**Background**

A home-appliance brand that sells only online wants a mid-priced robot vacuum that also mops. Its buyers have hard floors, a few rugs and low furniture. They return machines that get stuck, leave dirty corners or arrive broken, and they expect to replace worn parts themselves.

**Goals**

- Pass under furniture with 85 mm of clearance; body at most 360 mm across, measured over everything rigid.
- Mass at most 3.2 kg.
- Run for 2 hours on hard floor at the lowest suction.
- Drive at 0.25 m/s or more, and find its way in the dark.
- Reach dirt at least 35 mm beyond its body in corners.
- Give at least 2,500 Pa of suction, and filter the air it blows out to class H13.
- Hold 180 ml of dust and 140 ml of water, both seen to in one trip to the sink.
- Cross door sills 10 mm high.

**Constraints**

- 30,000 a year. Cost matters, but so does a finish that looks good on arrival and doesn't scratch in use.
- It must use the brand's existing charging dock: 19 V, 1 A, with an infrared beacon. The dock's two sprung pins stand 60 mm apart, 53 mm behind the point where the robot's nose stops. They press up against a face 11 to 12 mm above the floor.
- It must never drive off a stair.
- It must survive a foot set on it by accident (300 N), and an 800 mm drop in its carton.
- It must leave no puddle while it stands.
- The battery's enclosure must be of flame class V-0.
- The owner must be able to change battery, filters, brushes and mopping cloth with no more than a screwdriver.

## Design

## What 85 mm of height leaves

I set the height at 76 mm, with the button's rim 0.4 mm higher, and the body at 325 mm across. The floor pan hangs 12 mm above the floor. Glass, tape and deck take the top 5.5 mm, so what stands on the 3 mm pan has the height from 15 to 70.5 mm.

The load cases are:

- 2.8 kg, plus 0.25 kg of dust and water
- a 10 mm sill
- a 300 N foot
- a bump at 0.3 m/s: ½ × 3.05 × 0.3² = 0.14 J

## Five rows from nose to tail

The caster comes first, then the battery with the main board above it, the blower, the roller between the drive wheels, and the bin. Two side brushes sweep dirt in to the roller. Air goes through the roller's throat into the bin, up through the filters, and forward over the roller to the blower. It leaves through slots in the right side.

| Choice | Alternative | Why it loses |
|---|---|---|
| Laser ranger behind the bumper, looking forward | Turret on the lid | Only 85 − 76.4 = 8.6 mm is left for it |
| Blower in the body | Blower in the bin | It fills π/4 × 62² × 28 = 85 ml; 367 − 85 = 282 ml, and 320 is needed |
| Water round the dust in one bin | Flat tank on the mop carrier | 140 ml over 14,300 mm² is 9.8 mm deep; with walls and cloth it exceeds the 12 mm under the floor |
| Three gear stages per wheel | Two stages | 7.8:1 on a 12-tooth, module 0.8 pinion needs a 75 mm gear beside a 65 mm wheel |
| Floating roller housing | Fixed roller | It can't follow both rugs and hard floor |

The price of the forward ranger is that the whole robot must turn to scan a room.

## Keeping wheels, roller and cloth on the floor

Each wheel's gear case is also its swing arm, and it turns about its own motor, so the motor's leads hardly move. The arm drops 28°, or 52.8 × sin 28° = 25 mm. A tension spring pulls 10.7 N on a 27.2 mm lever, which gives 10.7 × 27.2 / 52.8 = 5.5 N at the tyre. At full drop it still gives 3.1 N. I estimate that a wheel carries 7 to 9 N, so on flat floor the body rests on its stops and doesn't bob.

The roller housing swings about two pegs. The roller can rise 3.7 mm and drop 2.2 mm, and runners limit how far its bristles bend. The mop carrier floats 2.5 mm up and 1.5 mm down under two springs of about 1.3 N each.

## What each drive must give

| Axis | Need | Available |
|---|---|---|
| Wheel, 61:1 | Sill: 8 N × 23.5 mm = 0.19 N·m | 0.10 N·m rated, 0.45 peak; 90 rpm |
| Roller, 6.8:1 | About 1 N of drag at 18 mm = 0.02 N·m | 0.05 N·m rated, 1,060 rpm |
| Side brush, 41:1 | Light drag at the tips | 0.03 N·m, or 0.4 N at 74 mm; 160 rpm |

At peak, the last wheel gear sees 0.45 / 0.0168 = 27 N on its teeth. That is about 28 MPa in the acetal pinion (module 0.8, face 4 mm), against a yield above 60; wear and fatigue are to be tested. The wheel axles run in sintered bushes. The roller's free end runs in a 6800 ball bearing, whose cap comes out with the roller once the guard is off.

## One drawer for dust and water

The bin slides out at the rear on a middle rail 70 mm long. A thumb presses the latch down 3 mm and pulls. The filter tray swings up with mesh, foam and H13 filter together, so the whole dust chamber opens. Foam seals the filter, tray, lid, duct port and blower.

A small pump wets the cloth through two nozzles. The tank's valve opens at 20 mbar; a full tank stands 43 mm above the nozzles' tips, about 4 mbar.

## Bumps, stairs and feet

The bumper moves 4 mm and trips a light gate after 0.8 mm. Two cliff sensors lead the caster's roller by 21 mm, and I estimate a stop within 14 mm. Two more watch the sides. For driving in reverse, another two look down 55 − 7 = 48 mm behind the wheels' axles.

Under the glass, ribs of the top shell stand over each wheel's upper stop, so a foot above them bears straight on the wheels. If all 300 N reach one wheel, the axle's hexagon sees 300 × 3.2 / 26.9 = 36 MPa, and acetal yields above 60. The hexagon's root is sharp, though, and a notch factor of 60 / 36 = 1.7 would reach yield, so it needs a radius.

## Pieces and processes

At 30,000 a year, moulds pay for nearly every shaped part. Hidden walls are mostly 2 mm with 0.6° of draft.

| Pieces | Material | Process |
|---|---|---|
| Chassis, battery lid | PC-ABS V0 | Injection moulding |
| Top shell, bumper, strip, wheel covers, wheels, housing, ducts, bin, mop carrier | ABS | Injection moulding; slides for slots and inlets |
| Bumper's band, sensor surround | PC | Injection moulding |
| Gear cases and lids | PA6-GF30 | Injection moulding |
| Gears, roller cap, mop clips | Acetal | Injection moulding |
| Motor pinions | Brass | Turned and hobbed |
| Tyres; side brushes | TPE; TPU | Moulded over wheel or tufts |
| Roller blades; filler plug | NBR; silicone | Pressed |
| Skirt, flap, seals, cloth | EPDM, foam, fabric | Die cut |
| Charging plates | Brass, nickel plated | Stamped |
| Caster stem | Steel | Cold headed |
| Springs | Stainless wire | Coiled |

I buy motors, blower, pump, battery, sensors, filter, bearings and the toughened glass. Glass resists scratches, but at 497 g it is the heaviest single piece.

## Power and leads

Four 18650 cells of 3,000 mAh lie in one layer and hold 14.4 × 3.0 = 43.2 Wh. A second layer would reach 14.5 + 37 = 51.5 mm, through the main board at 46 mm. The charging plates are 12 mm wide along the travel, so the dock's pins still meet them with the bumper pushed in. Keyed harnesses leave the board's edges, with slack at each arm pivot, and forks under the deck hold the long leads. Each rear cliff sensor is wired on from the side one, and either can pull their common line down. While it is down, the controller lets the robot go back only the way it came.

## Assembly and service

Wheel drives, brush drives, roller housing and bin are built aside. The chassis takes plates, cliff sensors, skirt, caster and pump, then the drives, roller housing, blower, ducts and main board. The bin slides in, the top shell goes on with screws from below, and the bumper follows. Battery, roller, guard, brushes and mop go in last from below, so the owner can take them out the same way. The battery lid has four screws and each brush one. Guard, filter cover and mop unclip, and the cloth peels off.

## Check against the brief

The model doesn't yet have two changes that this table calls for: the sloped face on the mop plate, with room for it in the floor pan, and a radius at the root of the axle's hexagon.

| Target | Verdict |
|---|---|
| 85 mm high, 360 mm across | Met: 76.4 and 325 mm |
| 3.2 kg | Met: 2.8 kg |
| 2 h run | To be measured: 43.2 / 19 W = 2.27 h from a new pack, but the 19 W is estimated and the cut-off may hold back only 43.2 − 38 = 5.2 Wh. With every drive at its rating (51 W), 51 minutes. Cells of 2,600 mAh cost less, but miss by about 2 minutes: 14.4 × 2.6 / 19 = 1.97 h |
| 0.25 m/s | Met: 0.30 m/s |
| Works in the dark | Met by the laser ranger |
| 35 mm into corners | Met: brush tips reach 42 mm past the body |
| 2,500 Pa | Blower rated 3,000 Pa; to be tested. The right side's six slots total about 2 × (83 + 72 + 61) = 432 mm², a little more than the exhaust duct's section, about 19 × 22 = 418 mm². Three short slots in the upper grooves alone would total about 124 mm² and could choke the flow. Suction is rated with the inlet shut, where that costs nothing, but cleaning needs the flow |
| H13 exhaust | Filter met; leakage past the seals to be tested |
| 180 ml dust, 140 ml water | Dust met: 203 ml. Water to be tested: the tank holds 164 ml, but about 20 ml of it lies below the outlet. The 144 ml left for use is too near 140 to be sure; if a trial falls short, the outlet must sit lower |
| One trip to the sink | Met: one bin carries both |
| 10 mm sill | Missed on a narrow sill, else to be tested. Skids lift the caster. The brush hubs hang at 4.5 mm and their screws' rounded heads at 3.6 mm, so the hubs are 30 mm across and slope up to 10.5 mm; hubs of 16 mm would stand nearly upright against the sill. A square approach needs the tyre lugs to hook the edge. On a narrow sill the wheels are already down again when the mop plate arrives, and it rises only 2.5 mm, to 2 + 2.5 = 4.5 mm, so it catches. The plate needs a leading face that slopes up past 10 mm, and the floor pan must make room for it, as the plate's rise leaves only 12 − 2.5 = 9.5 mm. Its place has to be worked out: at 45° it takes 10 − 2 = 8 mm of length, but the guard ends 3 mm ahead of the plate and the cloth's tapes begin 2 mm behind its edge, so cloth, tapes and nozzles must move back. Whether the wheels then push the robot over is to be tested |
| Dock | Plates met: 60 mm apart, 11.5 mm up, 53.5 mm behind the nose; tolerances may take 0.5 mm of height. Charging to be tested: 16.8 V × 0.93 A = 15.6 W leaves 19 − 15.6 = 3.4 W for the charger's losses and the electronics. Two receivers seek the beacon; the brand is to confirm that it sends at their 38 kHz |
| Stairs | To be tested, above all at a slant and in reverse. The rear pair of sensors looks down 48 mm behind the axles, and a stop takes about 14 mm; with the front and side pairs alone, nothing would see a stair behind the wheels. Just after reversing, the caster's roller stands 12 mm further forward, only 9 mm behind the front pair, so the controller must start slowly until it has swung round |
| 300 N foot | To be tested: the axle's hexagon needs its radius, and glass and deck must carry the load across to the ribs |
| Carton drop | To be tested; no carton is drawn yet, and its cushions must take 2.8 × 9.81 × 0.8 = 22 J |
| No puddle | Valve holds the tank; drips from the hoses to be tested |
| V-0 enclosure | Material is PC-ABS V0; its certificate must cover the 2 mm walls |
| Owner's service | Met: a screwdriver for battery and side brushes, bare hands for the rest |
| Finish that doesn't scratch | Glass top resists it; the glossy ABS bumper takes the knocks and is to be tested |
| Mid price | Not costed; parts and moulds must be priced before release |

design.py (build123d, millimetres) builds the pieces and their assembly, and ends with product, the parts list, where each made piece names the folder of its shop programs. Its other words: bodies: what moves as one, the first standing still; joins: how the copies of a body hold; joints: a tree, each at 0 in the pose drawn; stops: copies that meet at the end of a range; couples: gears, screws, belts and cables; followers: pushed along until they touch; rolls: how it runs on the floor; springs: their two ends; cables: drawn only; order: each copy with the way it comes from, and how far; show: about six seconds of the product at work; along: threaded on before the wire is fixed; bends: pressed aside as the other moves; limbs: a latch, tab or flap that bends as part of its piece; yearly: how many are made in a year; spec: the ratings, loads, sizes and flows of such a product; drives: what moves each axis; tools: tool points with their payload. Part 1 of 4:

FILE: design.py
"""Slim round robot vacuum and mop. The nose points to -y, the robot's left is +x."""

import math
from functools import cache

from build123d import *


SIDES = (1, -1)  # left, right
DRAFT = 0.6  # degrees, on every hidden wall
WALL = 2
PLAY = 0.25  # between mouldings that move or only meet
GRIP, PIN_GRIP = 0.08, 0.012  # interference of press fits, and of those on pins and shafts
CRUSH_D, BITE = 1.2, 0.15  # crush ribs, and how far each stands into what it holds
LEAD = 0.4  # lead-in chamfers
GLUE = 0.06  # film of adhesive
SEAT_L = 4.5  # of a moulded seat
SCREW, SMALL_SCREW = 2.9, 2.2  # ISO 1478 tapping threads
PILOT = {SCREW: 2.5, SMALL_SCREW: 1.9}
CLEAR = {SCREW: 3.2, SMALL_SCREW: 2.4}
BOSS = {SCREW: 6.2, SMALL_SCREW: 5}
SUNK_HEAD = 4.2  # ISO 7050 ST2.2

# Body
HEIGHT = 76
SHELL_R, BEVEL_Z, SKIRT_Z, SKIRT_WALL = 159.2, 70, 20, 2.4
LEAN = 1.5  # the side wall flares toward the floor
RIM_IN, RIM_OUT = 151.5, 154
PLATE_R, PLATE_T = 146, 3
TAPE_PROUD = 0.3  # the glass lies on its tape alone, and so presses it
PLATE_Z = HEIGHT - PLATE_T
DECK_TOP = PLATE_Z - TAPE_PROUD
PLATE_TAPE, PLATE_TAPE_R = (90, 19, 0.6), 122  # foam tape, on which the shell can grow under the glass
DECK_Z = DECK_TOP - 2.2
GAP_Y, GAP_LEAN = 3, 3  # half the gap behind the bumper, and its slant
DUST_WALL_R, LINTEL_Z = 154.5, 68.4
FLOOR_Z, FLOOR_T, FLOOR_R = 12, 3, 136
FLOOR_TOP = FLOOR_Z + FLOOR_T
LEDGE_R, LEDGE_Z, LEDGE_TOP = 146.4, 20.5, 23
GROOVE_Z, GROOVE_W, GROOVE_DEPTH = 47.5, 2, 1
# Each U groove: half height, front, rear, corner radius, front end of its two exhaust slots
GROOVES = [(17, 21, 106, 6, 57), (13.2, 30.5, 106, 4.5, 63), (9.4, 39, 106, 3.5, 70), (4.6, 47.5, 86, 1.5, None)]
TOWERS = [(s * x, y) for s in SIDES for x, y in ((57, -111), (72, -28), (126, 72))]
TOWER_D, TOWER_BORE, TOWER_TOP = 10.8, 6.8, 57
RIB, RIB_TOP = 1.6, 20
FLOOR_RIBS = [(12, 72, -6, -6), (12, 37, -36, -36), (37, 82, -44, -44), (37, 37, -56.5, -30), (58, 58, -56.5, -6), (72, 72, -44, -6), (82, 82, -56, -24), (72, 91, -24, -24), (39, 76, 74, 74)]
HEEL, HEEL_L, HEEL_W, HEEL_Z = (120, 92), 5, 2.4, 15.5  # the small tab under each side panel
FORK_W, FORK_SLOT, FORK_TOP, LEAD_FORK, LEAD_FORK_Z = 7.5, 4, DECK_Z - PLAY, (82, -19), 59  # forks that hold the leads; the deck shuts them

# Button
BUTTON_Y, BEZEL_L, BEZEL_W, BEZEL_WALL = -93.5, 44, 23, 2.2
BEZEL_H, BEZEL_LUG = HEIGHT - DECK_TOP, 3
DIMPLE_PITCH, DIMPLE_D, DIMPLE_DEPTH = 21, 14, 0.9
TRUNNION_D, ROCK, KEY_GAP, KEY_TRAVEL = 2, 2.4, 0.15, 0.3  # the cap rocks 2.4 degrees each way
KEY_BOARD_Z, KEY_BOARD_W, KEY_BOARD_L, KEY_SCREW_X, BOARD_T = 62.4, 40, 36, 15, 1.6
KEY_LEAD = (-9.5, BUTTON_Y + 9)
KEY_BODY, KEY_HEIGHT = 3.5, 5  # 6 x 6 tact switch

# Bumper
BUMPER_Y, BUMPER_R, BUMPER_BEVEL_Z, BUMPER_Z, BUMPER_WALL, STROKE = -2, 159.7, 69, 20.2, 3.6, 4
BAND_Z, BAND_HALF, BAND_END_Y, BAND_SINK, BAND_T, SCOOP = 45.8, 18.7, -23.5, 1, 1.5, 8.5
DIP_Z, DIP_FLAT, DIP_END = 48.5, 20, 49
EYE_Z, EYE_L, EYE_H, EYE_RECESS_L, EYE_RECESS_H, PUPIL_L, PUPIL_H = 61.5, 50, 17.5, 60, 22, 18.5, 10
BROW = [(0, 73.8), (5, 73.8), (9, 73.6), (12, 72), (15, 69.6), (18, 68)]  # angle from the nose, height of the bevel's foot
STRIP_R, STRIP_IN, STRIP_Z, STRIP_TOP, STRIP_ANGLE = 162.5, 150.5, 18, 24.5, 84
LUG_L, LUG_R, LUG_Y, LUG_Z = 11, 155.3, -36, 15.5  # the lug under each end of the strip
NOTCH_X, NOTCH_W, NOTCH_Z = -126, 11, 36.5  # in the band's lower edge, on the right
LAP_Z, LAP_TOP, LAP_L = 27, 67.5, 1.8  # the thin lap at each end of the bumper, short enough for the stroke
GUIDES = [(41, -139), (147.5, -40)]  # posts of the strip that run in the chassis
YAW = 0.9  # degrees each way: a hit from the side swings the bumper about the far front post
GUIDE_D, TONGUE_W, TONGUE_T = 5.2, 9, 5.4
STRIP_SINK = 1  # of its screws
TONGUE_Z = LEDGE_TOP + PLAY
BUMP_SPRING_X, BUMP_SPRING_Z, BUMP_SPRING_Y, BUMP_SPRING_L, BUMP_SPRING_D = 58, 29.5, -128, 17.5, 6
GATE, BEAM, TRIP = (44.5, -118.5), 6.2, 0.8  # screw of a bumper light gate, its beam ahead of that, and the travel that breaks it
FLAG_END = GATE[1] - BEAM - TRIP

# Gears as (module, teeth, shift)
MOTOR_PINION, FIRST_WHEEL = (0.5, 10, 0.4), (0.5, 50, -0.4)
SECOND_PINION, SECOND_WHEEL = (0.6, 14, 0.2), (0.6, 49, -0.2)
THIRD_PINION, AXLE_WHEEL = (0.8, 12, 0.3), (0.8, 42, -0.3)
BRUSH_WHEEL = (0.5, 64, -0.4)
ROLLER_PINION, ROLLER_WHEEL = (0.6, 28, 0), (0.6, 38, 0)
BACKLASH = 0.07

# All three kinds of gear case share these heights, from the outside of the floor
THRUST, GEAR_LOW, GEAR_HIGH, GEAR_FACE, LID_Z = 2.6, 2.8, 12.2, 4, 12.8
LID_TOP = LID_Z + WALL
GEAR_PIN, GEAR_PIN_L, GEAR_PIN_Z, PINION_L, MOTOR_SHAFT = 2, 14, 0.9, 5, 2
PIN_ROOM_Z = GEAR_PIN_Z + GEAR_PIN_L + 0.5  # the lid's blind hole takes the longest ISO 2338 pin
PIN_CAP_D, PIN_CAP_Z = GEAR_PIN + 2.4, PIN_ROOM_Z + GEAR_PIN_Z  # the lid's boss round that hole
PINION_BORE, PINION_SEAT = MOTOR_SHAFT - 0.02, 2  # a press fit on the motors' standard shaft, 2 +0/-0.01, kept short so that it goes on with about 500 N
PINION_PILOT = MOTOR_SHAFT + 0.03  # the rest of the bore, which guides the shaft in
EAR = WALL + 0.5  # from a case's inside to its screws
BUSH_IN, BUSH_OUT, BUSH_L, NECK_D, NECK_Z = 8, 11, 8, 15, -6.5  # ISO 2795 sintered bush
JOURNAL, HEX_AF, STUB_D = 7.9, 6.4, 6
MOTOR_D, MOTOR_L, MOTOR_HOLES, MOTOR_PILOT = 24.4, 31, 17, 6.4  # 370 can
FLAT_MOTOR_D, FLAT_MOTOR_L = 32, 19.5  # 500 can
MOTOR_THREAD_L, MOTOR_SCREW_L = 3.8, 5
TAGS = 0.6  # between a motor's solder tags, of its diameter


def sin(angle):
    return math.sin(math.radians(angle))


def cos(angle):
    return math.cos(math.radians(angle))


def tan(angle):
    return math.tan(math.radians(angle))


def polar(length, angle, start=(0, 0)):
    return start[0] + length * cos(angle), start[1] + length * sin(angle)


def centres(pinion, wheel):
    return pinion[0] * (pinion[1] + wheel[1]) / 2


def tip_radius(gear):
    module, count, shift = gear
    return module * (count / 2 + shift + (0.85 if count <= 10 else 1))


def root_radius(gear):
    module, count, shift = gear
    return module * (count / 2 + shift - 1.25)


def meshing(gear, turn, line, other):
    """How far the other gear stands turned when it lies in the direction line from this one."""
    return line + 180 + (line - turn) * gear[1] / other[1] + 180 / other[1]


# Drive wheels. On the arm, X runs rearward from the pivot, Y up and Z outward.
AXLE_Y, WHEEL_R, WHEEL_W, RIM_R, TREAD_R, LUGS, LUG_W, LUG_HOLE = 7, 32.5, 18, 26, 28.5, 20, 5.8, 2.4
CASE_X, WHEEL_GAP = 121.5, 1
FIRST_LINE, SECOND_LINE, DROP = -30, 10.5, 28  # the train's two directions and the arm's swing
FIRST_AT = polar(centres(MOTOR_PINION, FIRST_WHEEL), FIRST_LINE)
SECOND_AT = polar(centres(SECOND_PINION, SECOND_WHEEL), SECOND_LINE, FIRST_AT)
AXLE_AT = polar(centres(THIRD_PINION, AXLE_WHEEL), SECOND_LINE, SECOND_AT)
PIVOT_Y, PIVOT_Z = AXLE_Y - AXLE_AT[0], WHEEL_R - AXLE_AT[1]
MOTOR_LOBE, FIRST_LOBE, AXLE_LOBE = 12.3, 13.9, 18.1  # inside the case
ARM_EARS = [polar(MOTOR_LOBE + EAR + 0.3, 240), (20, 17.2), polar(AXLE_LOBE + EAR, 0, AXLE_AT)]
SLEEVE_D, SLEEVE_END, PIVOT_PIN, PIVOT_PIN_L, PIVOT_PIN_Z = 28.6, -23, 4, 10, 11.5
HORN_ANGLE, HORN_W, HORN_EYE, HORN_TIP, FINGER_D = 104, 7.5, 28, 33, 4
AXLE_SHOULDER, AXLE_END, WHEEL_WEB = -6.8, -13.3, -14.5
WELL_IN, WELL_OUT, WELL_FRONT, WELL_REAR = 101, 139, -61.8, 41.5
COVER_TOP, COVER_SCREWS = 55.5, [(94, -24), (146, -24), (120, 48.5)]
SPRING_X, SPRING_POST_Y, SPRING_POST_D, SPRING_POST_TOP, ARM_SPRING_D = CASE_X + LID_Z + WALL / 2, 33, 4, 62.5, 6
SWITCH_L, SWITCH_W, SWITCH_H, SWITCH_X, PLUNGER_OUT, PLUNGER_PRESS = 13.3, 5.3, 6.5, 127.5, 2.4, 1.5  # D2HW: it trips at 0.8 and bottoms at 2.1
COVER_FORKS, COVER_FORK_Z = [(129, -12), (140, -12)], 65  # carry the cliff sensor's lead over the spring
STRUT_X, STRUT_L = (126.3, 130.3), 16  # ribs of the top shell that stand on the wheel covers
FINGER_AT = polar(HORN_TIP, HORN_ANGLE - DROP, (PIVOT_Y, PIVOT_Z))  # at full drop
SWITCH_Y = FINGER_AT[0] + FINGER_D / 2 + PLUNGER_OUT - PLUNGER_PRESS

# Side brushes
BRUSH_X, BRUSH_Y, BRUSH_R, BRUSH_ARM_R, BRUSH_HUB_D, BRUSH_ARMS = 101, -84.5, 74, 38, 30, 3
BRUSH_TURN = {1: 23, -1: 49}
BRUSH_HUB_Z, BRUSH_HUB_TOP, BRUSH_SHAFT_END = 4.5, 11.5, 8
TUFT_LINE = [(0, 9.4), (12, 9.4), (24, 7.8), (BRUSH_ARM_R, 4.6), (48, 2.2), (60, 1.1), (BRUSH_R + 2, 1)]  # radius and height of an arm's middle, as the floor bends it
TUFT_ROOT, TUFT_W, TUFT_TIP_W, TUFT_T, ARM_W, ARM_T = 31, 3.2, 10, 2, 5, 4
BRUSH_LINE, BRUSH_LOBE, BRUSH_FOOT, FELT_D = 228, 17, 22.2, 14
BRUSH_CENTRES = centres(MOTOR_PINION, BRUSH_WHEEL)
BRUSH_EARS = [(BRUSH_CENTRES / 2, s * 17.2) for s in SIDES]
BRUSH_FEET = [(-BRUSH_FOOT, 0), (BRUSH_CENTRES + BRUSH_FOOT, 0)]

# Roller and its floating housing
ROLLER_Y, ROLLER_R, ROLLER_HALF, CORE_D, BARREL_D, COLLAR_L = 33, 18, 72, 23, 18.6, 7
BLADES, VEE, FOOT_W, SLOT_WALL, BLADE_T = 2, 3.8, 2.4, 1.2, 1.4  # as many rows of bristles as blades; the ends of each lead its middle by twice VEE
TUNNEL_R, TUNNEL_Z, TUNNEL_END, DRIVE_X = 19.5, 6, -80, 79
ROLLER_LINE = 152
IDLER_AT = polar(centres(ROLLER_PINION, ROLLER_WHEEL), ROLLER_LINE)
ROLLER_MOTOR_AT = polar(centres(MOTOR_PINION, FIRST_WHEEL), ROLLER_LINE, IDLER_AT)
ROLLER_LOBE, ROLLER_SHAFT_END = 12.7, -11.8
ROLLER_EARS = [polar(FIRST_LOBE + EAR, ROLLER_LINE - 90, IDLER_AT), polar(MOTOR_LOBE + EAR, ROLLER_LINE + 75, ROLLER_MOTOR_AT), polar(ROLLER_LOBE + EAR, 10)]
CASE_SCREWS = [polar(TUNNEL_R + 4.5, a) for a in (42, 85)]
FLOAT_Y, FLOAT_Z, FLOAT_PEG, FIN_X, FIN_T = 75, 42, 5, 50, 2.4
FLOAT, SINK = 5, 3  # degrees up and down: the roller rises 3.7 and drops 2.2
THROAT_HALF, THROAT_Z, THROAT_H, THROAT_SLOPE, THROAT_Y, MOUTH_Y = 28, 42, 14, 25, 46, 81
FUNNEL_HALF, FUNNEL_Y, FUNNEL_END = 62, 52, 68
HOOK_X, HOOK_W, CATCH_Z, CATCH_OUT = {-1: 39, 1: 70.5}, 10, 17.5, 1.2  # front and rear hooks
GUARD_HALF, GUARD_MOUTH, CAP_W, SCRAPER_H = 25, 14.5, 12, 5.4
RUNNER_X, RUNNER_Z = 75, 1  # the housing's weight bends bristles, blades and scraper this far, until its runners bear
BEARING_IN, BEARING_OUT, BEARING_W = 10, 19, 5  # 6800
OPENING_FRONT, OPENING_REAR, OPENING_LEFT, OPENING_RIGHT, OPENING_NOTCH, SKIRT_T = 2.5, 59.5, 96.2, -88, 2.5, 0.5
REST_X, REST_W, REST_Y = 58, 5, OPENING_FRONT - 3
REST_Z = FLOAT_Z + (FLOOR_TOP - FLOAT_Z + (FLOAT_Y - REST_Y) * sin(SINK)) / cos(SINK)

# Blower and duct
BLOWER_Y, BLOWER_D, BLOWER_Z, BLOWER_TOP, BLOWER_NECK, OUTLET_W, OUTLET_L = -24, 62, 24, 52, 30, 18, 42
SEAL_D, FOAM_T, FOAM_FITTED, BLOWER_LUG = 44, 4.5, 3, 4
DUCT_Z, DUCT_TOP, DUCT_R, DUCT_HALF = BLOWER_TOP + FOAM_FITTED, 67.5, 24, 32
DUCT_SCREWS = [(s * x, y) for s in SIDES for x, y in ((37, -36), (39, 74))]
OUTLET_Y = BLOWER_Y + (BLOWER_D - OUTLET_W) / 2
EXHAUST_X, EXHAUST_Y, EXHAUST_END, EXHAUST_HALF, EXHAUST_BEND, EXHAUST_WALL = -80, 60, -118, 11.2, 14, 1.8
EXHAUST_LOW, EXHAUST_HIGH = 28.4, 46  # its underside at the blower, and over the roller
EXHAUST_SCREWS = [(-68, -6.5, EXHAUST_LOW), (-104, 55, EXHAUST_HIGH)]

# Bin, tank and mop
BIN_HALF, BIN_Z, BIN_SEAM, BIN_TOP = 112.5, 20, 55, 69.5
BIN_DECK = BIN_SEAM + WALL
BIN_Y, DUST_HALF, DUST_REAR, SILL_Y, RAIL_X, GASKET_T = MOUTH_Y + FOAM_FITTED, 70, 134, 88.8, 86, 4
KEEL_Z, KEY_HALF, KEY_FRONT, KEY_REAR = 18, 6, 69, 140  # the chassis' middle rail, which two ribs under the bin straddle
FILTER_Y, FILTER_L, FILTER_W, FILTER_RIM, TRAY_Z, TRAY_WALL = 111, 130, 40, 2, 49.75, 1.4
MESH_T, PREFILTER_T, HEPA_T, FILTER_SEAL_T, FILTER_SEAL_FITTED = 0.5, 2, 10, 2, 1.35
MESH_Z, TRAY_LEDGE, FLANGE_Z = TRAY_Z + 1.5, TRAY_Z + 2.9, BIN_DECK + FILTER_SEAL_FITTED
HEPA_Z, FLANGE_TOP, LID_Z_UNDER = TRAY_LEDGE + FILTER_SEAL_FITTED, FLANGE_Z + 1.5, BIN_TOP - WALL
PLENUM_HALF, PLENUM_REAR, PLENUM_TOP, TRAY_FLANGE, PORT_HALF = 71, 135, LID_Z_UNDER - FILTER_SEAL_FITTED, 3, 29
LID_AXIS_X, LID_AXIS_Z, LID_OPEN, KNUCKLE_R, KNUCKLE_W, LID_EAR, LID_PIN, LID_PIN_L = 78.5, 66, 100, 3.5, 3, 4, 3, 24
LID_HOOKS, LID_HOOK_X, LID_HOOK_W, LID_HOOK_Z = (FILTER_Y - 18, FILTER_Y + 18), 74.8, 6, LID_Z_UNDER
LID_LIP_X, LID_LIP_Y, LID_LIP_W = -40, PLENUM_REAR + 8, 24
CLASP_X, CLASP_W, CLASP_T, CLASP_BARB, CLASP_PAD, CLASP_SWING = -75.3, 10, 1.2, 1.2, 11, 8  # the catch that keeps the bin shut
RECESS_HALF, SHELF_Z, LIP_H, LATCH_TRAVEL, LATCH_Y = 12, 50, 3, 3, 151  # the finger recess is 24 wide and 17 high over the lip
WEB_Y, WEB_T, WEB_Z, WEB_HALF, WEB_FOOT = 141.8, 2.4, 30, 13.5, 15  # the latch's guide
TOOTH_HALF, TOOTH_Z, TOOTH_TOP, TOOTH_RAMP, TOOTH_Y = 7, 68.4, 71.6, 22, 147.6
LATCH_SEAT, LATCH_Z = BIN_Z + WALL, SHELF_Z - WALL
FILLER, FILLER_D, TANK_VENT = (96, 99), 14, (-99, 98)
VALVE_X, VALVE_Z, VALVE_D, SPIGOT_D, INLET_BORE = -92, 27, 7, 4, 3.5
PUMP_Y, PUMP_Z, PUMP_SCREWS = 66, 21, [(-117, 60), (-83, 77)]
NOZZLE_X, NOZZLE_D, HOSE_Z, HOSE_D, HOSE_BORE = 46, 4, 21, 4, 2.5
MOP_R, MOP_Y, MOP_T, CLOTH_T, MOP_RISE, MOP_DROP = 140, 61, 2.5, 2, 2.5, 1.5
MOP_TOP = CLOTH_T + MOP_T
MOP_TAPE, MOP_TAPES = (56, 16, 1), [(0, 71), (82, 71), (-82, 71), (0, 124)]  # three hold the cloth's leading edge
MOP_CLIPS, STUD_D, STUD_L, STUD_GRIP = [(78, 98.5), (-78, 98.5)], 8, 5, 0.25
CLIP_Z, CLIP_TOP, CLIP_REACH, CLIP_SLEEVE, WASHER_T = 11.1, 13.1, 10, 8.6, 0.8
MOP_POSTS, MOP_POST_TOP = [(x, y + s * CLIP_REACH) for x, y in MOP_CLIPS for s in SIDES], CLIP_TOP + MOP_DROP

# Caster
CASTER_Y, TRAIL, CASTER_R, CASTER_W, CASTER_WELL_R, FORK_Z, SOCKET_Z, SOCKET_TOP = -127, 6, 9, 13, 19, 20, 25.5, 36
STEM_D, STEM_HEAD, STEM_HEAD_T, STEM_GROOVE, STEM_GROOVE_W, CASTER_PIN, CASTER_PIN_L = 6, 9, 1.3, 4.9, 0.8, 2, 18
FORK_RIM, SKID_Z, GRIP_RING_D, GRIP_RING_WIRE = 16.5, 3.5, 6.65, 0.5
RING_RAMP, RING_RAMP_L = 30, 0.6  # in the socket's upper mouth: it closes the grip ring when the caster is pulled

# Electrics
PACK_Y, PACK_L, PACK_W, PACK_H, PACK_WELL_TOP = -78.8, 132, 37, 19, 37
PACK_Z = FLOOR_Z + WALL + 0.5
PACK_SCREWS = [(s * x, y) for s in SIDES for x, y in ((14, -103), (50, -54.6))]
PACK_LEAD, PACK_PLUG_HALF, PACK_PLUG_TOP = (29, -57.6), 10, 29
BOARD_Y, BOARD_Z, BOARD_L, BOARD_W, BOARD_CORNER = -88, 46, 132, 60, (17, 15)
BOARD_SCREWS = [(s * x, y) for s in SIDES for x, y in ((53, -72), (42, -95))]
CONTACT_X, CONTACT_Y, CONTACT_L, CONTACT_W = 30, -111, 16, 12
CONTACT_T, CONTACT_LEG, CONTACT_LEG_W, TAB_L, TAB_HOLE, RECEPTACLE_L = 0.5, 11.7, 4.8, 6.3, 1.4, 13  # each leg ends as a 4.8 x 0.5 tab to IEC 61210
CONTACT_BARB, CONTACT_BARB_Z, CONTACT_BARB_L = 0.25, FLOOR_T + CONTACT_T + 0.1, 1.2
CLIFFS = [(s * x, y, s * turn) for x, y, turn in ((25.5, -142, 8), (145, -10, 90), (133, 55, -90)) for s in SIDES]  # the front pair leads the caster by 21, the rear pair the wheels by 48 in reverse, and the robot stops in 14
CLIFF_L, CLIFF_W, CLIFF_H = 14, 7, 9
RANGER_Z, RANGER_FRONT, RANGER_SCREWS = 53.5, -151, [(s * 11, -126) for s in SIDES]
SENSOR_Z, DOCK_EYES, WALL_EYE = 38, [(s * 8, -145.5, 0) for s in SIDES], (-126, -73, -60)
SENSOR_TAIL = 3  # from a sensor's screw to the rear edge of its board
SPEAKER, SPEAKER_D, SPEAKER_H = (106, 65), 23, 5
# JST series: piece, pitch, what the housing adds to its pins' row, depth, mated height, amperes a pin
SERIES = {"PH": ("Connector", 2, 3.9, 4.5, 8, 2), "XH": ("Power connector", 2.5, 4.9, 5.75, 9.8, 3), "ZH": ("Small connector", 1.5, 3, 3.5, 5.6, 1)}
# Headers on the main board: series, ways, x, y, turn. Only plugs of one voltage and pin order are alike.
SOCKETS = {
    "left wheel": ("PH", 6, 62, -84, 90), "right wheel": ("PH", 6, -62, -84, 90),
    "left brush": ("PH", 2, 62, -97, 90), "right brush": ("PH", 2, -62, -97, 90),
    "left drop": ("PH", 3, 62, -71.5, 90), "right drop": ("PH", 3, -62, -71.5, 90),
    "left side cliff": ("PH", 3, 59, -62, 0), "right side cliff": ("PH", 3, -59, -62, 0),
    "speaker": ("ZH", 2, 51, -62, 0), "pump": ("ZH", 3, -49.5, -62, 0),
    "roller": ("XH", 2, 43, -62.5, 0), "wall": ("PH", 3, -39, -62, 0),
    "battery": ("XH", 7, 27.5, -62.5, 0), "blower": ("XH", 4, -24, -62.5, 0),
    "left gate": ("PH", 3, 43, -114, 0), "right gate": ("PH", 3, -43, -114, 0),
    "left front cliff": ("PH", 3, 33, -114, 0), "right front cliff": ("PH", 3, -33, -114, 0),
    "left dock": ("PH", 3, 23, -114, 0), "right dock": ("PH", 3, -23, -114, 0),
    "ranger": ("PH", 4, 11, -114, 0), "charge": ("XH", 3, -12, -113.5, 0),
    "keys": ("ZH", 4, -0.5, -114, 0),
}


# Sketches


def rect(x0, x1, y0, y1, r=0):
    with BuildSketch() as s:
        with Locations(((x0 + x1) / 2, (y0 + y1) / 2)):
            RectangleRounded(abs(x1 - x0), abs(y1 - y0), r) if r else Rectangle(abs(x1 - x0), abs(y1 - y0))
    return s.sketch


def centred(length, width, r=0):
    return rect(-length / 2, length / 2, -width / 2, width / 2, r)


def discs(d, *places):
    with BuildSketch() as s:
        with Locations(*places or [(0, 0)]):
            Circle(d / 2)
    return s.sketch


def oval(length, width, turn=0):
    with BuildSketch() as s:
        SlotOverall(length, width, rotation=turn)
    return s.sketch


def hexagon(across):
    with BuildSketch() as s:
        RegularPolygon(across / 2, 6, major_radius=False)
    return s.sketch


def outline(*points):
    anticlockwise = sum(a[0] * b[1] - a[1] * b[0] for a, b in zip(points, points[1:] + points[:1])) > 0
    with BuildSketch() as s:
        Polygon(*(points if anticlockwise else points[::-1]), align=None)
    return s.sketch


def belt(*circles):
    """The outline of a band laid anticlockwise round circles (place, radius)."""
    pairs = list(zip(circles, circles[1:] + circles[:1]))
    normals = [math.degrees(math.atan2(b[1] - a[1], b[0] - a[0]) - math.acos((ra - rb) / math.dist(a, b))) for (a, ra), (b, rb) in pairs]
    with BuildSketch() as s:
        with BuildLine():
            for ((a, ra), (b, rb)), before, after in zip(pairs, normals[-1:] + normals, normals):
                ThreePointArc(polar(ra, before, a), polar(ra, before + (after - before) % 360 / 2, a), polar(ra, after, a))
                Line(polar(ra, after, a), polar(rb, after, b))
        make_face()
    return s.sketch


def arch(half, foot, centre=(0, 0)):
    """A half circle on drafted legs that run down (foot < 0) or up (foot > 0) from its centre."""
    way, spread = math.copysign(1, foot), half + abs(foot) * tan(DRAFT)
    a, b, c, d, e = [(centre[0] + x, centre[1] + y) for x, y in ((half, 0), (0, -way * half), (-half, 0), (-spread, foot), (spread, foot))]
    with BuildSketch() as s:
        with BuildLine():
            ThreePointArc(a, b, c)
            Polyline(c, d, e, a)
        make_face()
    return s.sketch


@cache
def teeth(gear):
    """Spur teeth of 20 degrees; one tooth lies on +X."""
    module, count, shift = gear
    pitch, tip, root = module * count / 2, tip_radius(gear), root_radius(gear)
    base = pitch * cos(20)
    involute = lambda r: math.tan(math.acos(base / r)) - math.acos(base / r)
    half = lambda r: math.degrees((module * (math.pi / 2 + 2 * shift * tan(20)) - BACKLASH) / (2 * pitch) + involute(pitch) - involute(max(r, base)))
    low = max(root, base) if base - root > 0.1 else root
    edges = []
    for k in range(count):
        at = 360 * k / count
        for s in SIDES:
            edges.append(Edge.make_three_point_arc(*(polar(r, at + s * half(r)) for r in (low, (low + tip) / 2, tip))))
            if low > root:
                edges.append(Edge.make_line(polar(root, at + s * half(low)), polar(low, at + s * half(low))))
        edges.append(Edge.make_line(polar(tip, at - half(tip)), polar(tip, at + half(tip))))
        edges.append(Edge.make_line(polar(root, at + half(low)), polar(root, at + 360 / count - half(low))))
    with BuildSketch() as s:
        make_face(edges)
    return s.sketch


# Features. Each works in the part that is being built, at its current locations.

CUT, KEEP = Mode.SUBTRACT, Mode.INTERSECT
ALONG_X = Plane.YZ  # sketch (y, z), extrude along +x
ALONG_NOSE = Plane.XZ  # sketch (x, z), extrude along -y


def pad(sketch, z0, z1, draft=DRAFT, mode=Mode.ADD):
    """Extrudes a sketch from z0 to z1; it narrows toward z1."""
    way = math.copysign(1, z1 - z0)
    solids = extrude(sketch, abs(z1 - z0), dir=(0, 0, way), mode=Mode.PRIVATE).solids()
    if draft:
        solids = [s.draft([f for f in s.faces() if abs(f.normal_at().Z) < 0.5], Plane((0, 0, 0), z_dir=(0, 0, way)), draft) for s in solids]
    add([s.moved(Pos(0, 0, z0)) for s in solids], mode=mode)


def pocket(sketch, z0, z1, draft=DRAFT):
    pad(sketch, z0, z1, draft, CUT)


def turned(*profile, mode=Mode.ADD):
    """Revolves a profile of (radius, z) about Z."""
    add(revolve(outline(*profile).moved(Rot(90, 0, 0)), Axis.Z, mode=Mode.PRIVATE), mode=mode)


def peg(d, z0, z1, draft=DRAFT, lead=0.0, mode=Mode.ADD):
    """A round boss, d across at z0, with a lead-in at its tip."""
    r, way = d / 2 - abs(z1 - z0) * tan(draft), math.copysign(1, z1 - z0)
    turned((0, z0), (d / 2, z0), *([(r, z1 - way * lead), (r - lead, z1)] if lead else [(r, z1)]), (0, z1), mode=mode)


def bore(d, z0, z1, draft=0.0, lead=LEAD):
    """A hole from its mouth at z0 to z1."""
    r, way = d / 2 - abs(z1 - z0) * tan(draft), math.copysign(1, z1 - z0)
    turned((0, z0), *([(d / 2 + lead, z0), (d / 2, z0 + way * lead)] if lead else [(d / 2, z0)]), (r, z1), (0, z1), mode=CUT)


def boss(screw, z0, z1, depth=None):
    """A screw boss from z0, with its pilot hole from z1."""
    peg(BOSS[screw] + abs(z1 - z0) * tan(DRAFT), z0, z1)
    bore(PILOT[screw], z1, z1 - math.copysign(depth or abs(z1 - z0), z1 - z0), DRAFT, 0.3)


def crush_ribs(z0, z1):
    peg(CRUSH_D, z1, z0 - math.copysign(LEAD, z0 - z1), lead=0.3)


def ribbed_bore(d, z0, z1):
    """A seat for a round part, from its mouth at z0, with six crush ribs."""
    bore(d + 2 * PLAY, z0, z1, DRAFT, 0.3)
    with PolarLocations((d + CRUSH_D) / 2 - BITE, 6, 30):
        crush_ribs(z0, z1)


def ribbed_pocket(length, width, z0, z1):
    """The same for a square part."""
    out = CRUSH_D / 2 - BITE
    pocket(centred(length + 2 * PLAY, width + 2 * PLAY), z0, z1)
    with Locations(*both((length / 2 + out, 0), *[(length / 3, s * (width / 2 + out)) for s in SIDES])):
        crush_ribs(z0, z1)


def wire_fork(z0, floor):
    """A blade from z0 up to the deck, slotted for leads that run along Y."""
    pad(centred(FORK_W + 2 * (FORK_TOP - z0) * tan(DRAFT), 1.4 + 2 * (FORK_TOP - z0) * tan(DRAFT)), z0, FORK_TOP)
    pocket(centred(FORK_SLOT, 4), FORK_TOP, floor)


def both(*places):
    """Places on the left, and their mirror images on the right."""
    return [(s * p[0], *p[1:]) for s in SIDES for p in places]


def standing(*places):
    return [Location((x, y, 0), turn) for x, y, turn in places]


def flare(radius, z):
    """The radius at height z of a wall that has this radius at the bevel."""
    return radius + (BEVEL_Z - z) * tan(LEAN)


@cache
def drum(radius, y=0):
    """All that lies inside a flared side wall."""
    with BuildPart() as p:
        with Locations((0, y)):
            turned((0, 0), (flare(radius, 0), 0), (flare(radius, HEIGHT + 4), HEIGHT + 4), (0, HEIGHT + 4))
    return p.part.rotate(Axis((0, y, 0), (0, 0, 1)), 90) if y else p.part


def mirrored(part, plane):
    with BuildPart() as p:
        add(mirror(part, plane, mode=Mode.PRIVATE))
    return p.part


# Body


def gap_side(y, way, corner=0):
    """All behind (way = 1) or ahead of (way = -1) the slanted gap, which passes y at the bevel."""
    at = lambda z: (y - (BEVEL_Z - z) * tan(GAP_LEAN), z)
    top = HEIGHT + 0.3
    with BuildPart() as p:
        with BuildSketch(ALONG_X) as s:
            add(outline(at(0), at(top), (way * 200, top), (way * 200, 0)))
            if corner:
                fillet(s.vertices().sort_by_distance((*at(top), 0))[0], corner)
        extrude(amount=200, both=True)
    return p.part


@cache
def shell_skin():
    with BuildPart() as p:
        turned((0, SKIRT_Z), (flare(SHELL_R, SKIRT_Z), SKIRT_Z), (SHELL_R, BEVEL_Z), (RIM_OUT, HEIGHT), (RIM_IN + 0.7, HEIGHT), (RIM_IN + 0.2, HEIGHT - 0.5), (RIM_IN, DECK_TOP), (0, DECK_TOP))
        add(gap_side(GAP_Y, 1, corner=3), mode=KEEP)
        turned((0, LEDGE_TOP), (DUST_WALL_R, LEDGE_TOP), (DUST_WALL_R - 0.8, 69.2), (150.6, DECK_TOP), (0, DECK_TOP))  # dust wall behind the bumper
        turned((PLATE_R + 0.5, DECK_TOP), (PLATE_R + 2.3, DECK_TOP), (PLATE_R + 2.2, PLATE_Z + 0.5), (PLATE_R + 0.7, PLATE_Z + 0.5))  # centres the glass
    return p.part


@cache
def shell_room():
    inner, dust = SHELL_R - SKIRT_WALL, DUST_WALL_R - WALL
    with BuildPart() as p:
        turned((0, FLOOR_Z), (flare(inner, FLOOR_Z), FLOOR_Z), (flare(inner, 69.2), 69.2), (RIM_OUT, 72.3), (RIM_OUT - 1, 72.3), (RIM_OUT - 2, DECK_Z), (0, DECK_Z))
        add(gap_side(GAP_Y + WALL, 1), mode=KEEP)
        turned((0, FLOOR_Z), (DUST_WALL_R + PLAY, FLOOR_Z), (DUST_WALL_R + PLAY, LEDGE_TOP), (dust, LEDGE_TOP), (dust - 0.8, 68.5), (149.6, DECK_Z), (0, DECK_Z))
    return p.part


def groove_outline(half, front, rear, corner):
    lean = half * tan(GAP_LEAN)
    with BuildSketch() as s:
        with BuildLine():
            FilletPolyline((rear, half), (front + lean, half), (front - lean, -half), (rear, -half), radius=corner)
            offset(amount=GROOVE_W / 2)
        make_face()
    return s.sketch


def side_grooves():
    """Nested U grooves in the left panel; both rear ends of the outer three are the exhaust slots."""
    with BuildPart() as p:
        with Locations(ALONG_X.location * Pos(0, GROOVE_Z)):
            for half, front, rear, corner, _ in GROOVES:
                pad(groove_outline(half, front, rear, corner), 110, 165, 0)
        add(drum(SHELL_R - GROOVE_DEPTH), mode=CUT)
        for half, _, rear, _, start in GROOVES[:3]:
            with Locations(*[ALONG_X.location * Pos((start + rear) / 2, GROOVE_Z + s * half) for s in SIDES]):
                pad(oval(rear - start, GROOVE_W - 0.3), 110, 165, 0)
        add(drum(SHELL_R - SKIRT_WALL - 1), mode=CUT)  # spares the screw boss behind the slots
    return p.part


@cache
def shell_openings():
    with BuildPart() as p:
        pad(rect(-BIN_HALF - 0.8, BIN_HALF + 0.8, BIN_Y, 170), SKIRT_Z - 1, BEVEL_Z)  # for the bin
        pad(rect(-BUMP_SPRING_X - 8, BUMP_SPRING_X + 8, -160, -132), SKIRT_Z, 36)  # for the bumper's springs and tongues
        pad(rect(-20, 20, -160, -140), SKIRT_Z, LINTEL_Z)  # for the ranger and dock receivers
        with Locations(*both((140, -60))):
            pad(centred(40, 56), SKIRT_Z, COVER_TOP + 2)  # for the wheel covers and wall sensor
    return p.part


PLATE_TAPES = [(*polar(PLATE_TAPE_R, a), a + 90) for a in range(45, 360, 90)]


@cache
def make_top_shell():
    with BuildPart() as p:
        add(shell_skin())
        add(shell_room(), mode=CUT)
        grooves = side_grooves()
        add([grooves, grooves.mirror(Plane.YZ)], mode=CUT)
        add(shell_openings(), mode=CUT)
        with Locations((0, BUTTON_Y)):
            pocket(oval(BEZEL_L - 2 * BEZEL_WALL, BEZEL_W - 2 * BEZEL_WALL, 90), DECK_Z, DECK_TOP, 0)
            pocket(centred(BEZEL_LUG + 0.2, BEZEL_L - 1.6), DECK_Z, DECK_TOP, 0)  # for the bezel's lugs
        for x in (-4, 4):
            with Locations(ALONG_X):
                pad(outline((TOOTH_Y + 0.1, BEVEL_Z), (SHELL_R - 1, BEVEL_Z), (RIM_OUT, DECK_TOP), (TOOTH_Y + 0.1, DECK_TOP - 0.5)), x - RIB / 2, x + RIB / 2, 0)  # the latch slides along these ribs, and catches ahead of them
        pocket(rect(-TOOTH_HALF - 1, TOOTH_HALF + 1, WEB_Y - 1, TOOTH_Y + 0.1), DECK_Z, TOOTH_TOP + 0.2, 0)  # takes the latch's tooth
        with Locations(*TOWERS):
            boss(SCREW, DECK_Z, TOWER_TOP)
        with Locations(*both((KEY_SCREW_X, BUTTON_Y))):
            boss(SMALL_SCREW, DECK_Z, KEY_BOARD_Z + BOARD_T)
        with Locations(*both((FIN_X + 3.5, FLOAT_Y))):
            pad(centred(WALL, 8), DECK_Z, FLOAT_Z + FLOAT_PEG / 2 + PLAY)  # keep the roller housing's pegs down
        with Locations(*both(*[(x, AXLE_Y) for x in STRUT_X])):
            pad(centred(RIB + 0.2, STRUT_L), DECK_Z, COVER_TOP + 0.1)  # lead a load on the glass straight down into the wheels
        pad(rect(-OUTLET_L, WALL - OUTLET_L, OUTLET_Y - OUTLET_W / 2, OUTLET_Y + OUTLET_W / 2), DECK_Z, BLOWER_TOP + 0.5)  # shuts the exhaust duct above the blower
        with Locations(*both((SPRING_X, SPRING_POST_Y + 0.5))):
            pad(centred(6, RIB), DECK_Z, SPRING_POST_TOP + PLAY)  # keep the arm springs on their posts
        with Locations(*standing(*PLATE_TAPES)):
            pocket(centred(PLATE_TAPE[0] + 1, PLATE_TAPE[1] + 1, 1), DECK_TOP, PLATE_Z - PLATE_TAPE[2], 0)
        for y, half in ((-58, 92), (-118, 66)):
            pad(rect(-half, half, y - 0.6, y + 0.6), DECK_Z, DECK_Z - 3)  # deck ribs
    return p.part


def glass_plate():
    with BuildPart() as p:
        with BuildSketch():
            Circle(PLATE_R)
            with Locations((0, BUTTON_Y)):
                SlotOverall(BEZEL_L + 2 * PLAY, BEZEL_W + 2 * PLAY, rotation=90, mode=CUT)
        extrude(amount=PLATE_T)
        chamfer(p.edges().group_by(Axis.Z)[-1], 0.3)
    return p.part


def make_bezel():
    with BuildPart() as p:
        pad(oval(BEZEL_L, BEZEL_W, 90), 0, BEZEL_H)
        pad(oval(BEZEL_L - 2 * BEZEL_H * tan(DRAFT), BEZEL_W - 2 * BEZEL_H * tan(DRAFT), 90), BEZEL_H, BEZEL_H + 0.4, 55)
        pocket(oval(BEZEL_L - 2 * BEZEL_WALL, BEZEL_W - 2 * BEZEL_WALL, 90), 0, BEZEL_H + 0.4)
        with GridLocations(0, BEZEL_L - 3.1, 1, 2):
            pad(centred(BEZEL_LUG, 1.2), 0, -1.6)  # lugs that place it in the deck
        with Locations(ALONG_X):
            pocket(arch(TRUNNION_D / 2 + 0.1, -2, (0, TRUNNION_D / 2)), -BEZEL_W, BEZEL_W, 0)  # seats of the trunnions
    return p.part


def make_button():
    """One rocker cap for both keys, power and home; z = 0 is the deck."""
    length, width = BEZEL_L - 2 * BEZEL_WALL - 2 * PLAY, BEZEL_W - 2 * BEZEL_WALL - 2 * PLAY
    dish = (DIMPLE_D**2 / 4 + DIMPLE_DEPTH**2) / (2 * DIMPLE_DEPTH)
    keys = [(0, s * DIMPLE_PITCH / 2) for s in SIDES]
    with BuildPart() as p:
        pad(oval(length, width, 90), TRUNNION_D / 2, BEZEL_H, 2)
        with Locations(*[(x, y, BEZEL_H + dish - DIMPLE_DEPTH) for x, y in keys]):
            Sphere(dish, rotation=(90, 0, 0), mode=CUT)
        with Locations(ALONG_X.location * Pos(0, TRUNNION_D / 2)):
            peg(TRUNNION_D, -BEZEL_W / 2 + 0.5, BEZEL_W / 2 - 0.5, 0)
        with Locations(*keys):
            peg(2.6, TRUNNION_D / 2, KEY_BOARD_Z + BOARD_T + KEY_HEIGHT + KEY_GAP - DECK_TOP, lead=LEAD)
    return p.part


def on_brush(side, place=(0, 0), z=0, turn=0):
    """A place in a side brush drive, whose X runs from the brush to the cluster gear."""
    return Location((side * BRUSH_X, BRUSH_Y, LEDGE_TOP), 90 + side * (BRUSH_LINE - 90)) * Location((*place, z), turn)


def well_outline(more=0.0):
    return rect(WELL_IN - more, WELL_OUT + more, WELL_FRONT - more, WELL_REAR + more, 1.2 + more)


def at_well(x, y, more=0, side=1):
    """The place on a wheel well's wall that is nearest to one of its screws."""
    return side * min(max(x, WELL_IN - more), WELL_OUT + more), min(y, WELL_REAR + more)


def plug_bay(more=0.0):
    """Beside the battery, for its plug."""
    return rect(PACK_LEAD[0] - PACK_PLUG_HALF - 1.2 - more, PACK_LEAD[0] + PACK_PLUG_HALF + 1.2 + more, PACK_Y, PACK_LEAD[1] + 3.3 + more, 1 + more)


def pack_lid_outline(more=0.0):
    return rect(-PACK_L / 2 - 1.8 - more, PACK_L / 2 + 1.8 + more, PACK_Y - PACK_W / 2 - 2.5 - more, PACK_Y + PACK_W / 2 + 2.5 + more, 2 + more) + discs(8 + 2 * more, *PACK_SCREWS) + plug_bay(1.2 + more)


def middle_rail(less):
    """Its pointed end leads the bin in."""
    half = KEY_HALF - less
    return outline((-half, KEY_FRONT + less), (half, KEY_FRONT + less), (half, KEY_REAR - 9), (half - 3, KEY_REAR - less - 0.5), (3 - half, KEY_REAR - less - 0.5), (-half, KEY_REAR - 9))


def bearing_notch(d):
    return arch(d / 2 + PLAY / 2, 20, (PIVOT_Y, PIVOT_Z))


@cache
def chassis_hollows():
    """All that is cored out of the chassis from below"""
    with BuildPart() as p:
        turned((0, 0), (170, 0), (170, 17.6), (155.6, 17.6), (155.4, LEDGE_Z), (LEDGE_R, LEDGE_Z), (LEDGE_R - 0.4, 16.5), (FLOOR_R, FLOOR_Z), (0, FLOOR_Z))
        with Locations((0, 0), (-WELL_IN - WELL_OUT, 0)):
            pad(well_outline((PIVOT_Z - FLOOR_Z) * tan(DRAFT)), FLOOR_Z, PIVOT_Z)
        pad(pack_lid_outline(PLAY), FLOOR_Z, FLOOR_Z + WALL, 0)
        with Locations((0, PACK_Y)):
            pad(centred(PACK_L + 1.4, PACK_W + 1.6, 1), FLOOR_Z, PACK_WELL_TOP - WALL)
        pad(plug_bay(), FLOOR_Z, PACK_WELL_TOP - WALL)
        with Locations(*PACK_SCREWS):
            peg(PILOT[SMALL_SCREW] + 0.04, FLOOR_Z, FLOOR_Z + 10.5)
        with Locations((0, CASTER_Y)):
            peg(2 * CASTER_WELL_R, FLOOR_Z, SOCKET_Z)
        with Locations(*TOWERS):
            peg(TOWER_BORE + 0.4, FLOOR_Z, TOWER_TOP - WALL)
        with Locations(*DUCT_SCREWS):
            peg(5.4, FLOOR_Z, DUCT_Z - 14)
        with Locations(*both(GUIDES[0])):
            pad(rect(-5.5, 5.5, -9, STROKE + 5, 2), FLOOR_Z, LEDGE_Z)
        with Locations(*standing(*CLIFFS)):
            pad(centred(CLIFF_L - 2.4, CLIFF_W - 2.2), FLOOR_Z, LEDGE_TOP)
    return p.part

@cache
def make_chassis():
    """Only its rim shows."""
    foot, notch_half = FLOOR_Z + 1, DUCT_HALF + 2
    with BuildPart() as p:
        turned((152, LEDGE_Z), (152, LEDGE_TOP), (157.7, LEDGE_TOP), (157.8, SKIRT_Z), (160.3, SKIRT_Z), (158.8, 17.6), (155.6, 17.6), (155.4, LEDGE_Z))  # seat of the side panels
        pocket(rect(-170, 170, -170, GAP_Y), FLOOR_Z, HEIGHT, 0)
        turned((0, FLOOR_Z), (FLOOR_R, FLOOR_Z), (LEDGE_R - 0.4, 16.5), (LEDGE_R, LEDGE_Z), (DUST_WALL_R, LEDGE_Z), (DUST_WALL_R, LEDGE_TOP), (LEDGE_R - 2.3, LEDGE_TOP), (LEDGE_R - 2.7, 18.5), (FLOOR_R - 0.5, FLOOR_TOP), (0, FLOOR_TOP))

        # bin bay with its rails
        bay = BIN_HALF + 0.6
        walls = rect(-bay - 2.4, bay + 2.4, MOUTH_Y + 0.2, 104) - rect(-bay, bay, BIN_Y - 0.4, 120)
        pad(walls, foot, DECK_Z - PLAY, 0.5)
        pocket(rect(-RAIL_X, RAIL_X, BIN_Y - 0.4, 170), FLOOR_TOP, HEIGHT, 0)
        pocket(rect(-RAIL_X, RAIL_X, BIN_Y - 0.4, 170) - (rect(-DUST_HALF, DUST_HALF, 0, 170) & discs(2 * KEY_REAR)), FLOOR_Z, FLOOR_TOP, 0)  # the mop's clips pass beside the floor
        pocket(rect(-bay, bay, BIN_Y + 2, 170), BIN_Z, LEDGE_TOP + 1, 0)
        with Locations(*both((RAIL_X + 1.1, 0))):
            pad(rect(-1.1, 1.1, BIN_Y - 1, 116), foot, BIN_Z)
        pocket(rect(-notch_half - 1, notch_half + 1, MOUTH_Y - 2, BIN_Y + 2), DECK_Z, 27)
        pocket(rect(-KEY_HALF - WALL - 1, KEY_HALF + WALL + 1, MOUTH_Y - 2, BIN_Y + 2), DECK_Z, FLOOR_TOP, 0)
        pad(middle_rail(0.2) - middle_rail(0.2 + WALL), foot, KEEL_Z - PLAY)
        pocket(rect(VALVE_X - 5, VALVE_X + 5, MOUTH_Y - 2, BIN_Y + 2), DECK_Z, VALVE_Z - 5)

        # wheel wells
        with Locations((0, 0), (-WELL_IN - WELL_OUT, 0)):
            pad(well_outline(WALL + PLAY), foot, PIVOT_Z)
        with Locations(*both((WELL_OUT + 2.2, PIVOT_Y))):
            pad(centred(3.6, 9), foot, PIVOT_Z)
        with BuildPart():
            for s in SIDES:
                for x, y in COVER_SCREWS:
                    pad(belt(((s * x, y), RIB / 2), (at_well(x, y, 1, s), RIB / 2)), foot, PIVOT_Z - 2)
            with Locations(*both(*COVER_SCREWS)):
                boss(SCREW, foot, PIVOT_Z, 16)

        # battery well, and the main board's bosses on its roof
        pad(pack_lid_outline(WALL), foot, FLOOR_Z + 2 * WALL)
        with Locations((0, PACK_Y)):
            pad(centred(PACK_L + 5.4, PACK_W + 5.6, 3), foot, PACK_WELL_TOP)
        pad(plug_bay(WALL), foot, PACK_WELL_TOP)
        for x, y in PACK_SCREWS:
            pad(belt(((x, y), BOSS[SMALL_SCREW] / 2), ((x, y + math.copysign(4, PACK_Y - y)), BOSS[SMALL_SCREW] / 2)), foot, FLOOR_Z + 11.7)
        with Locations(*BOARD_SCREWS):
            boss(SCREW, PACK_WELL_TOP, BOARD_Z)

        # caster well, with the bosses of the ranger and the infrared sensors
        with Locations((0, CASTER_Y)):
            peg(2 * (CASTER_WELL_R + WALL), foot, SOCKET_Z + WALL)
            peg(STEM_D + 2 * WALL + 0.4, SOCKET_Z, SOCKET_TOP)
            bore(STEM_D + 0.2, SOCKET_Z, SOCKET_TOP)
            bore(STEM_D + 0.2 + 2 * RING_RAMP_L * tan(RING_RAMP), SOCKET_TOP, SOCKET_TOP - RING_RAMP_L, RING_RAMP, lead=0)
        with Locations(*RANGER_SCREWS):
            boss(SCREW, SOCKET_Z + WALL, RANGER_Z, 12)
        with Locations(*standing(*DOCK_EYES, WALL_EYE)):
            boss(SMALL_SCREW, foot, SENSOR_Z, 10)

        # towers for the top shell and the duct
        with Locations(*TOWERS):
            peg(TOWER_D + 0.4, foot, TOWER_TOP)
            bore(CLEAR[SCREW], TOWER_TOP, TOWER_TOP - WALL - 1, lead=0)
        with Locations(*DUCT_SCREWS):
            peg(9, foot, DUCT_Z - 12)
            boss(SCREW, DUCT_Z - 12, DUCT_Z)
        for x, y, z in EXHAUST_SCREWS:
            with Locations((x, y)):
                boss(SMALL_SCREW, foot, z, 9)
        with Locations(*both(LEAD_FORK)):
            wire_fork(foot, LEAD_FORK_Z)

        # bumper guides, spring seats and light gates
        with Locations(*both(GUIDES[0])):
            pad(rect(-7.5, 7.5, -8, STROKE + 7, 2), foot, LEDGE_TOP)
        with Locations(*both((BUMP_SPRING_X, BUMP_SPRING_Y))):
            half = BUMP_SPRING_D / 2 + PLAY
            pad(rect(-half - 1.6, half + 1.6, -6, WALL) - rect(-half, half, -7, -0.2), foot, BUMP_SPRING_Z + 4)
            pad(rect(-half - 1, half + 1, -5, -3.2), foot, BUMP_SPRING_Z - BUMP_SPRING_D / 2)
        with Locations(*both(GATE)):
            boss(SMALL_SCREW, foot, LEDGE_TOP, 8.5)

        # fences that keep the sensors from turning about their screws
        for places, seat in ((standing(*DOCK_EYES, WALL_EYE), SENSOR_Z), (both(GATE), LEDGE_TOP)):
            face = SENSOR_TAIL + 0.1 - (seat - foot) * tan(DRAFT)
            with Locations(*places):
                pad(rect(-3.5, 3.5, face, face + WALL), foot, seat + BOARD_T)
                pad(rect(-1.9, 1.9, 1.4, face + 1), foot, seat - 0.5)

        # side brush drives and cliff sensors
        with Locations(*[on_brush(s, place, -LEDGE_TOP) for s in SIDES for place in BRUSH_FEET]):
            boss(SMALL_SCREW, foot, LEDGE_TOP, 8.2)
        with Locations(*standing(*CLIFFS)):
            pad(centred(CLIFF_L + 3.6, CLIFF_W + 3.6), foot, LEDGE_TOP + SEAT_L)
            ribbed_pocket(CLIFF_L, CLIFF_W, LEDGE_TOP + SEAT_L, LEDGE_TOP)

        # blower seat
        seat = BLOWER_Z - FOAM_FITTED
        with Locations((0, BLOWER_Y)):
            peg(BLOWER_NECK + 2 * WALL + 1, foot, seat)
            with PolarLocations(SEAL_D / 2 - 3, 6, 30):
                pad(centred(6, 1.6), foot, seat)
            bore(BLOWER_NECK + 1, seat, FLOOR_TOP, DRAFT)
        with Locations(*[(BLOWER_D / 2 + 4, BLOWER_Y + s * (BLOWER_LUG / 2 + 1.1)) for s in SIDES]):
            pad(centred(6, WALL), foot, BLOWER_Z + 8)  # fork that takes the blower's torque

        # floor ribs
        with BuildPart():
            for x0, x1, y0, y1 in FLOOR_RIBS:
                for s in SIDES:
                    pad(rect(s * (x0 - RIB / 2), s * (x1 + RIB / 2), y0 - RIB / 2, y1 + RIB / 2), foot, RIB_TOP)

        # roller housing pivots, pump, water nozzles and speaker
        with Locations(*both((FIN_X + 3.3, 0))):
            pad(rect(-1.6, 1.6, FLOAT_Y - 5.2, MOUTH_Y + 1), foot, FLOAT_Z + 2)
        for s in SIDES:
            with Locations(ALONG_X):
                pocket(arch(FLOAT_PEG / 2 + 0.1, 5, (FLOAT_Y, FLOAT_Z)), s * (FIN_X + 1), s * (FIN_X + 6), 0)
        with Locations(*PUMP_SCREWS):
            boss(SMALL_SCREW, foot, PUMP_Z + 2, 8.5)
        with Locations(*both((NOZZLE_X, PUMP_Y))):
            peg(NOZZLE_D + 3.6, foot, FLOOR_TOP + 2)
            bore(NOZZLE_D, FLOOR_TOP + 2, FLOOR_Z)
        with Locations(SPEAKER):
            peg(SPEAKER_D + 3.6, foot, FLOOR_TOP + 4)
            bore(SPEAKER_D + PLAY, FLOOR_TOP + 4, FLOOR_TOP + 1)
            bore(SPEAKER_D - 3, FLOOR_TOP + 1, FLOOR_TOP, lead=0)
            with PolarLocations(6, 6):
                bore(2.5, FLOOR_TOP, FLOOR_Z, lead=0)

        add(chassis_hollows(), mode=CUT)
        with Locations(*both(HEEL)):
            pad(centred(HEEL_W, HEEL_L), LEDGE_Z + 0.5, HEEL_Z)

        # openings
        pocket(rect(OPENING_RIGHT, OPENING_LEFT, OPENING_FRONT, OPENING_REAR) + rect(DRIVE_X - 1, OPENING_LEFT, OPENING_FRONT - OPENING_NOTCH, OPENING_REAR), FLOOR_Z, FLOOR_TOP, 0)
        for s in SIDES:
            with Locations(ALONG_X):
                pocket(bearing_notch(SLEEVE_D), s * (WELL_IN - 3), s * (WELL_IN + 1), 0)
                pocket(bearing_notch(PIVOT_PIN), s * (WELL_OUT - 1), s * (WELL_OUT + 5), 0)
        with Locations(*both((GUIDES[0][0], GUIDES[0][1] + STROKE / 2))):
            pocket(oval(GUIDE_D + STROKE, GUIDE_D + 2 * PLAY, 90), LEDGE_Z, LEDGE_TOP, 0)
        (x, y), sway = GUIDES[1], (GUIDES[1][1] - GUIDES[0][1]) * sin(YAW)
        for s in SIDES:
            pocket(rect(s * (x - (GUIDE_D - 0.1) / 2 - sway), s * 160, y - GUIDE_D, y + STROKE + GUIDE_D - 1), LEDGE_Z, LEDGE_TOP, 0)  # the side posts float in these
        with Locations(*both((BRUSH_X, BRUSH_Y))):
            bore(BUSH_IN + 1, FLOOR_TOP, FLOOR_Z)
            bore(FELT_D + PLAY, LEDGE_Z, FLOOR_TOP, lead=0)
        with Locations(PACK_LEAD):
            pocket(centred(2 * PACK_PLUG_HALF + 1, 6.2, 1), PACK_WELL_TOP, PACK_WELL_TOP - WALL, 0)
        with Locations(*both(*[(CONTACT_X + s * (CONTACT_L - CONTACT_T) / 2, CONTACT_Y) for s in SIDES])):
            pocket(centred(1.2, CONTACT_LEG_W - GRIP), FLOOR_Z, FLOOR_TOP, 0)
    return p.part


def sunk_holes(z0, z1):
    turned((0, z0), (SUNK_HEAD / 2, z0), (CLEAR[SMALL_SCREW] / 2, z0 + (SUNK_HEAD - CLEAR[SMALL_SCREW]) / 2), (CLEAR[SMALL_SCREW] / 2, z1), (0, z1), mode=CUT)


def make_battery_lid():
    with BuildPart() as p:
        pad(pack_lid_outline(), 0, WALL, 0)
        with Locations((0, PACK_Y)):
            with GridLocations(30, 0, 5, 1):
                pad(centred(1.2, PACK_W - 2), WALL, WALL + 0.5, 0)
        with Locations(*PACK_SCREWS):
            sunk_holes(0, WALL)
    return p.part


def make_charging_plate():
    """Its two legs are pressed up through the floor, and their barbs catch above it"""
    half, bend = CONTACT_L / 2, CONTACT_T
    with BuildPart() as p:
        with BuildSketch(ALONG_NOSE) as s:
            add(rect(-half, half, 0, CONTACT_LEG) - rect(-half + CONTACT_T, half - CONTACT_T, CONTACT_T, CONTACT_LEG))
            fillet(s.vertices().group_by(Axis.Y)[0], bend + CONTACT_T)
            fillet([v for v in s.vertices() if abs(v.Y - CONTACT_T) < 1e-6], bend)
        extrude(amount=CONTACT_LEG_W / 2, both=True)
        pad(centred(CONTACT_L - 4 * CONTACT_T - 1, CONTACT_W, 1), 0, CONTACT_T, 0)
        with Locations(ALONG_X):
            edge, tip = CONTACT_LEG_W / 2, CONTACT_LEG_W / 2 + CONTACT_BARB
            barbs = outline((-tip, CONTACT_BARB_Z), (tip, CONTACT_BARB_Z), (edge, CONTACT_BARB_Z + CONTACT_BARB_L), (-edge, CONTACT_BARB_Z + CONTACT_BARB_L))
            for way in SIDES:
                pad(barbs, way * (half - CONTACT_T), way * half, 0)
        with Locations(ALONG_X.location * Pos(0, CONTACT_LEG - TAB_L / 2)):
            pocket(discs(TAB_HOLE), -half, half, 0)  # for the receptacle's detent
    return p.part


# Bumper


def bumper_skin(depth=0.0):
    return drum(BUMPER_R - depth, BUMPER_Y)


def on_bumper(across, z, depth, side=0):
    """The point on the bumper's wall at x = across, or for a side at y = across."""
    r = flare(BUMPER_R - depth, z)
    if side:
        return side * math.sqrt(r**2 - (across - BUMPER_Y) ** 2), across, z
    return across, BUMPER_Y - math.sqrt(r**2 - across**2), z


def ruled(*rings):
    """A solid ruled through closed splines."""
    count = len(rings[0])
    return Solid.make_loft([Wire([Edge.make_spline([Vector(q) for q in ring], periodic=True, parameters=list(range(count + 1)))]) for ring in rings], ruled=True)


def oval_points(length, height):
    flat = (length - height) / 2
    half = [*[polar(height / 2, a, (flat, 0)) for a in range(-90, 91, 15)], *[(flat * k, height / 2) for k in (0.85, 0.6, 0.3, 0, -0.3, -0.6, -0.85)]]
    return half + [(-x, -z) for x, z in half]
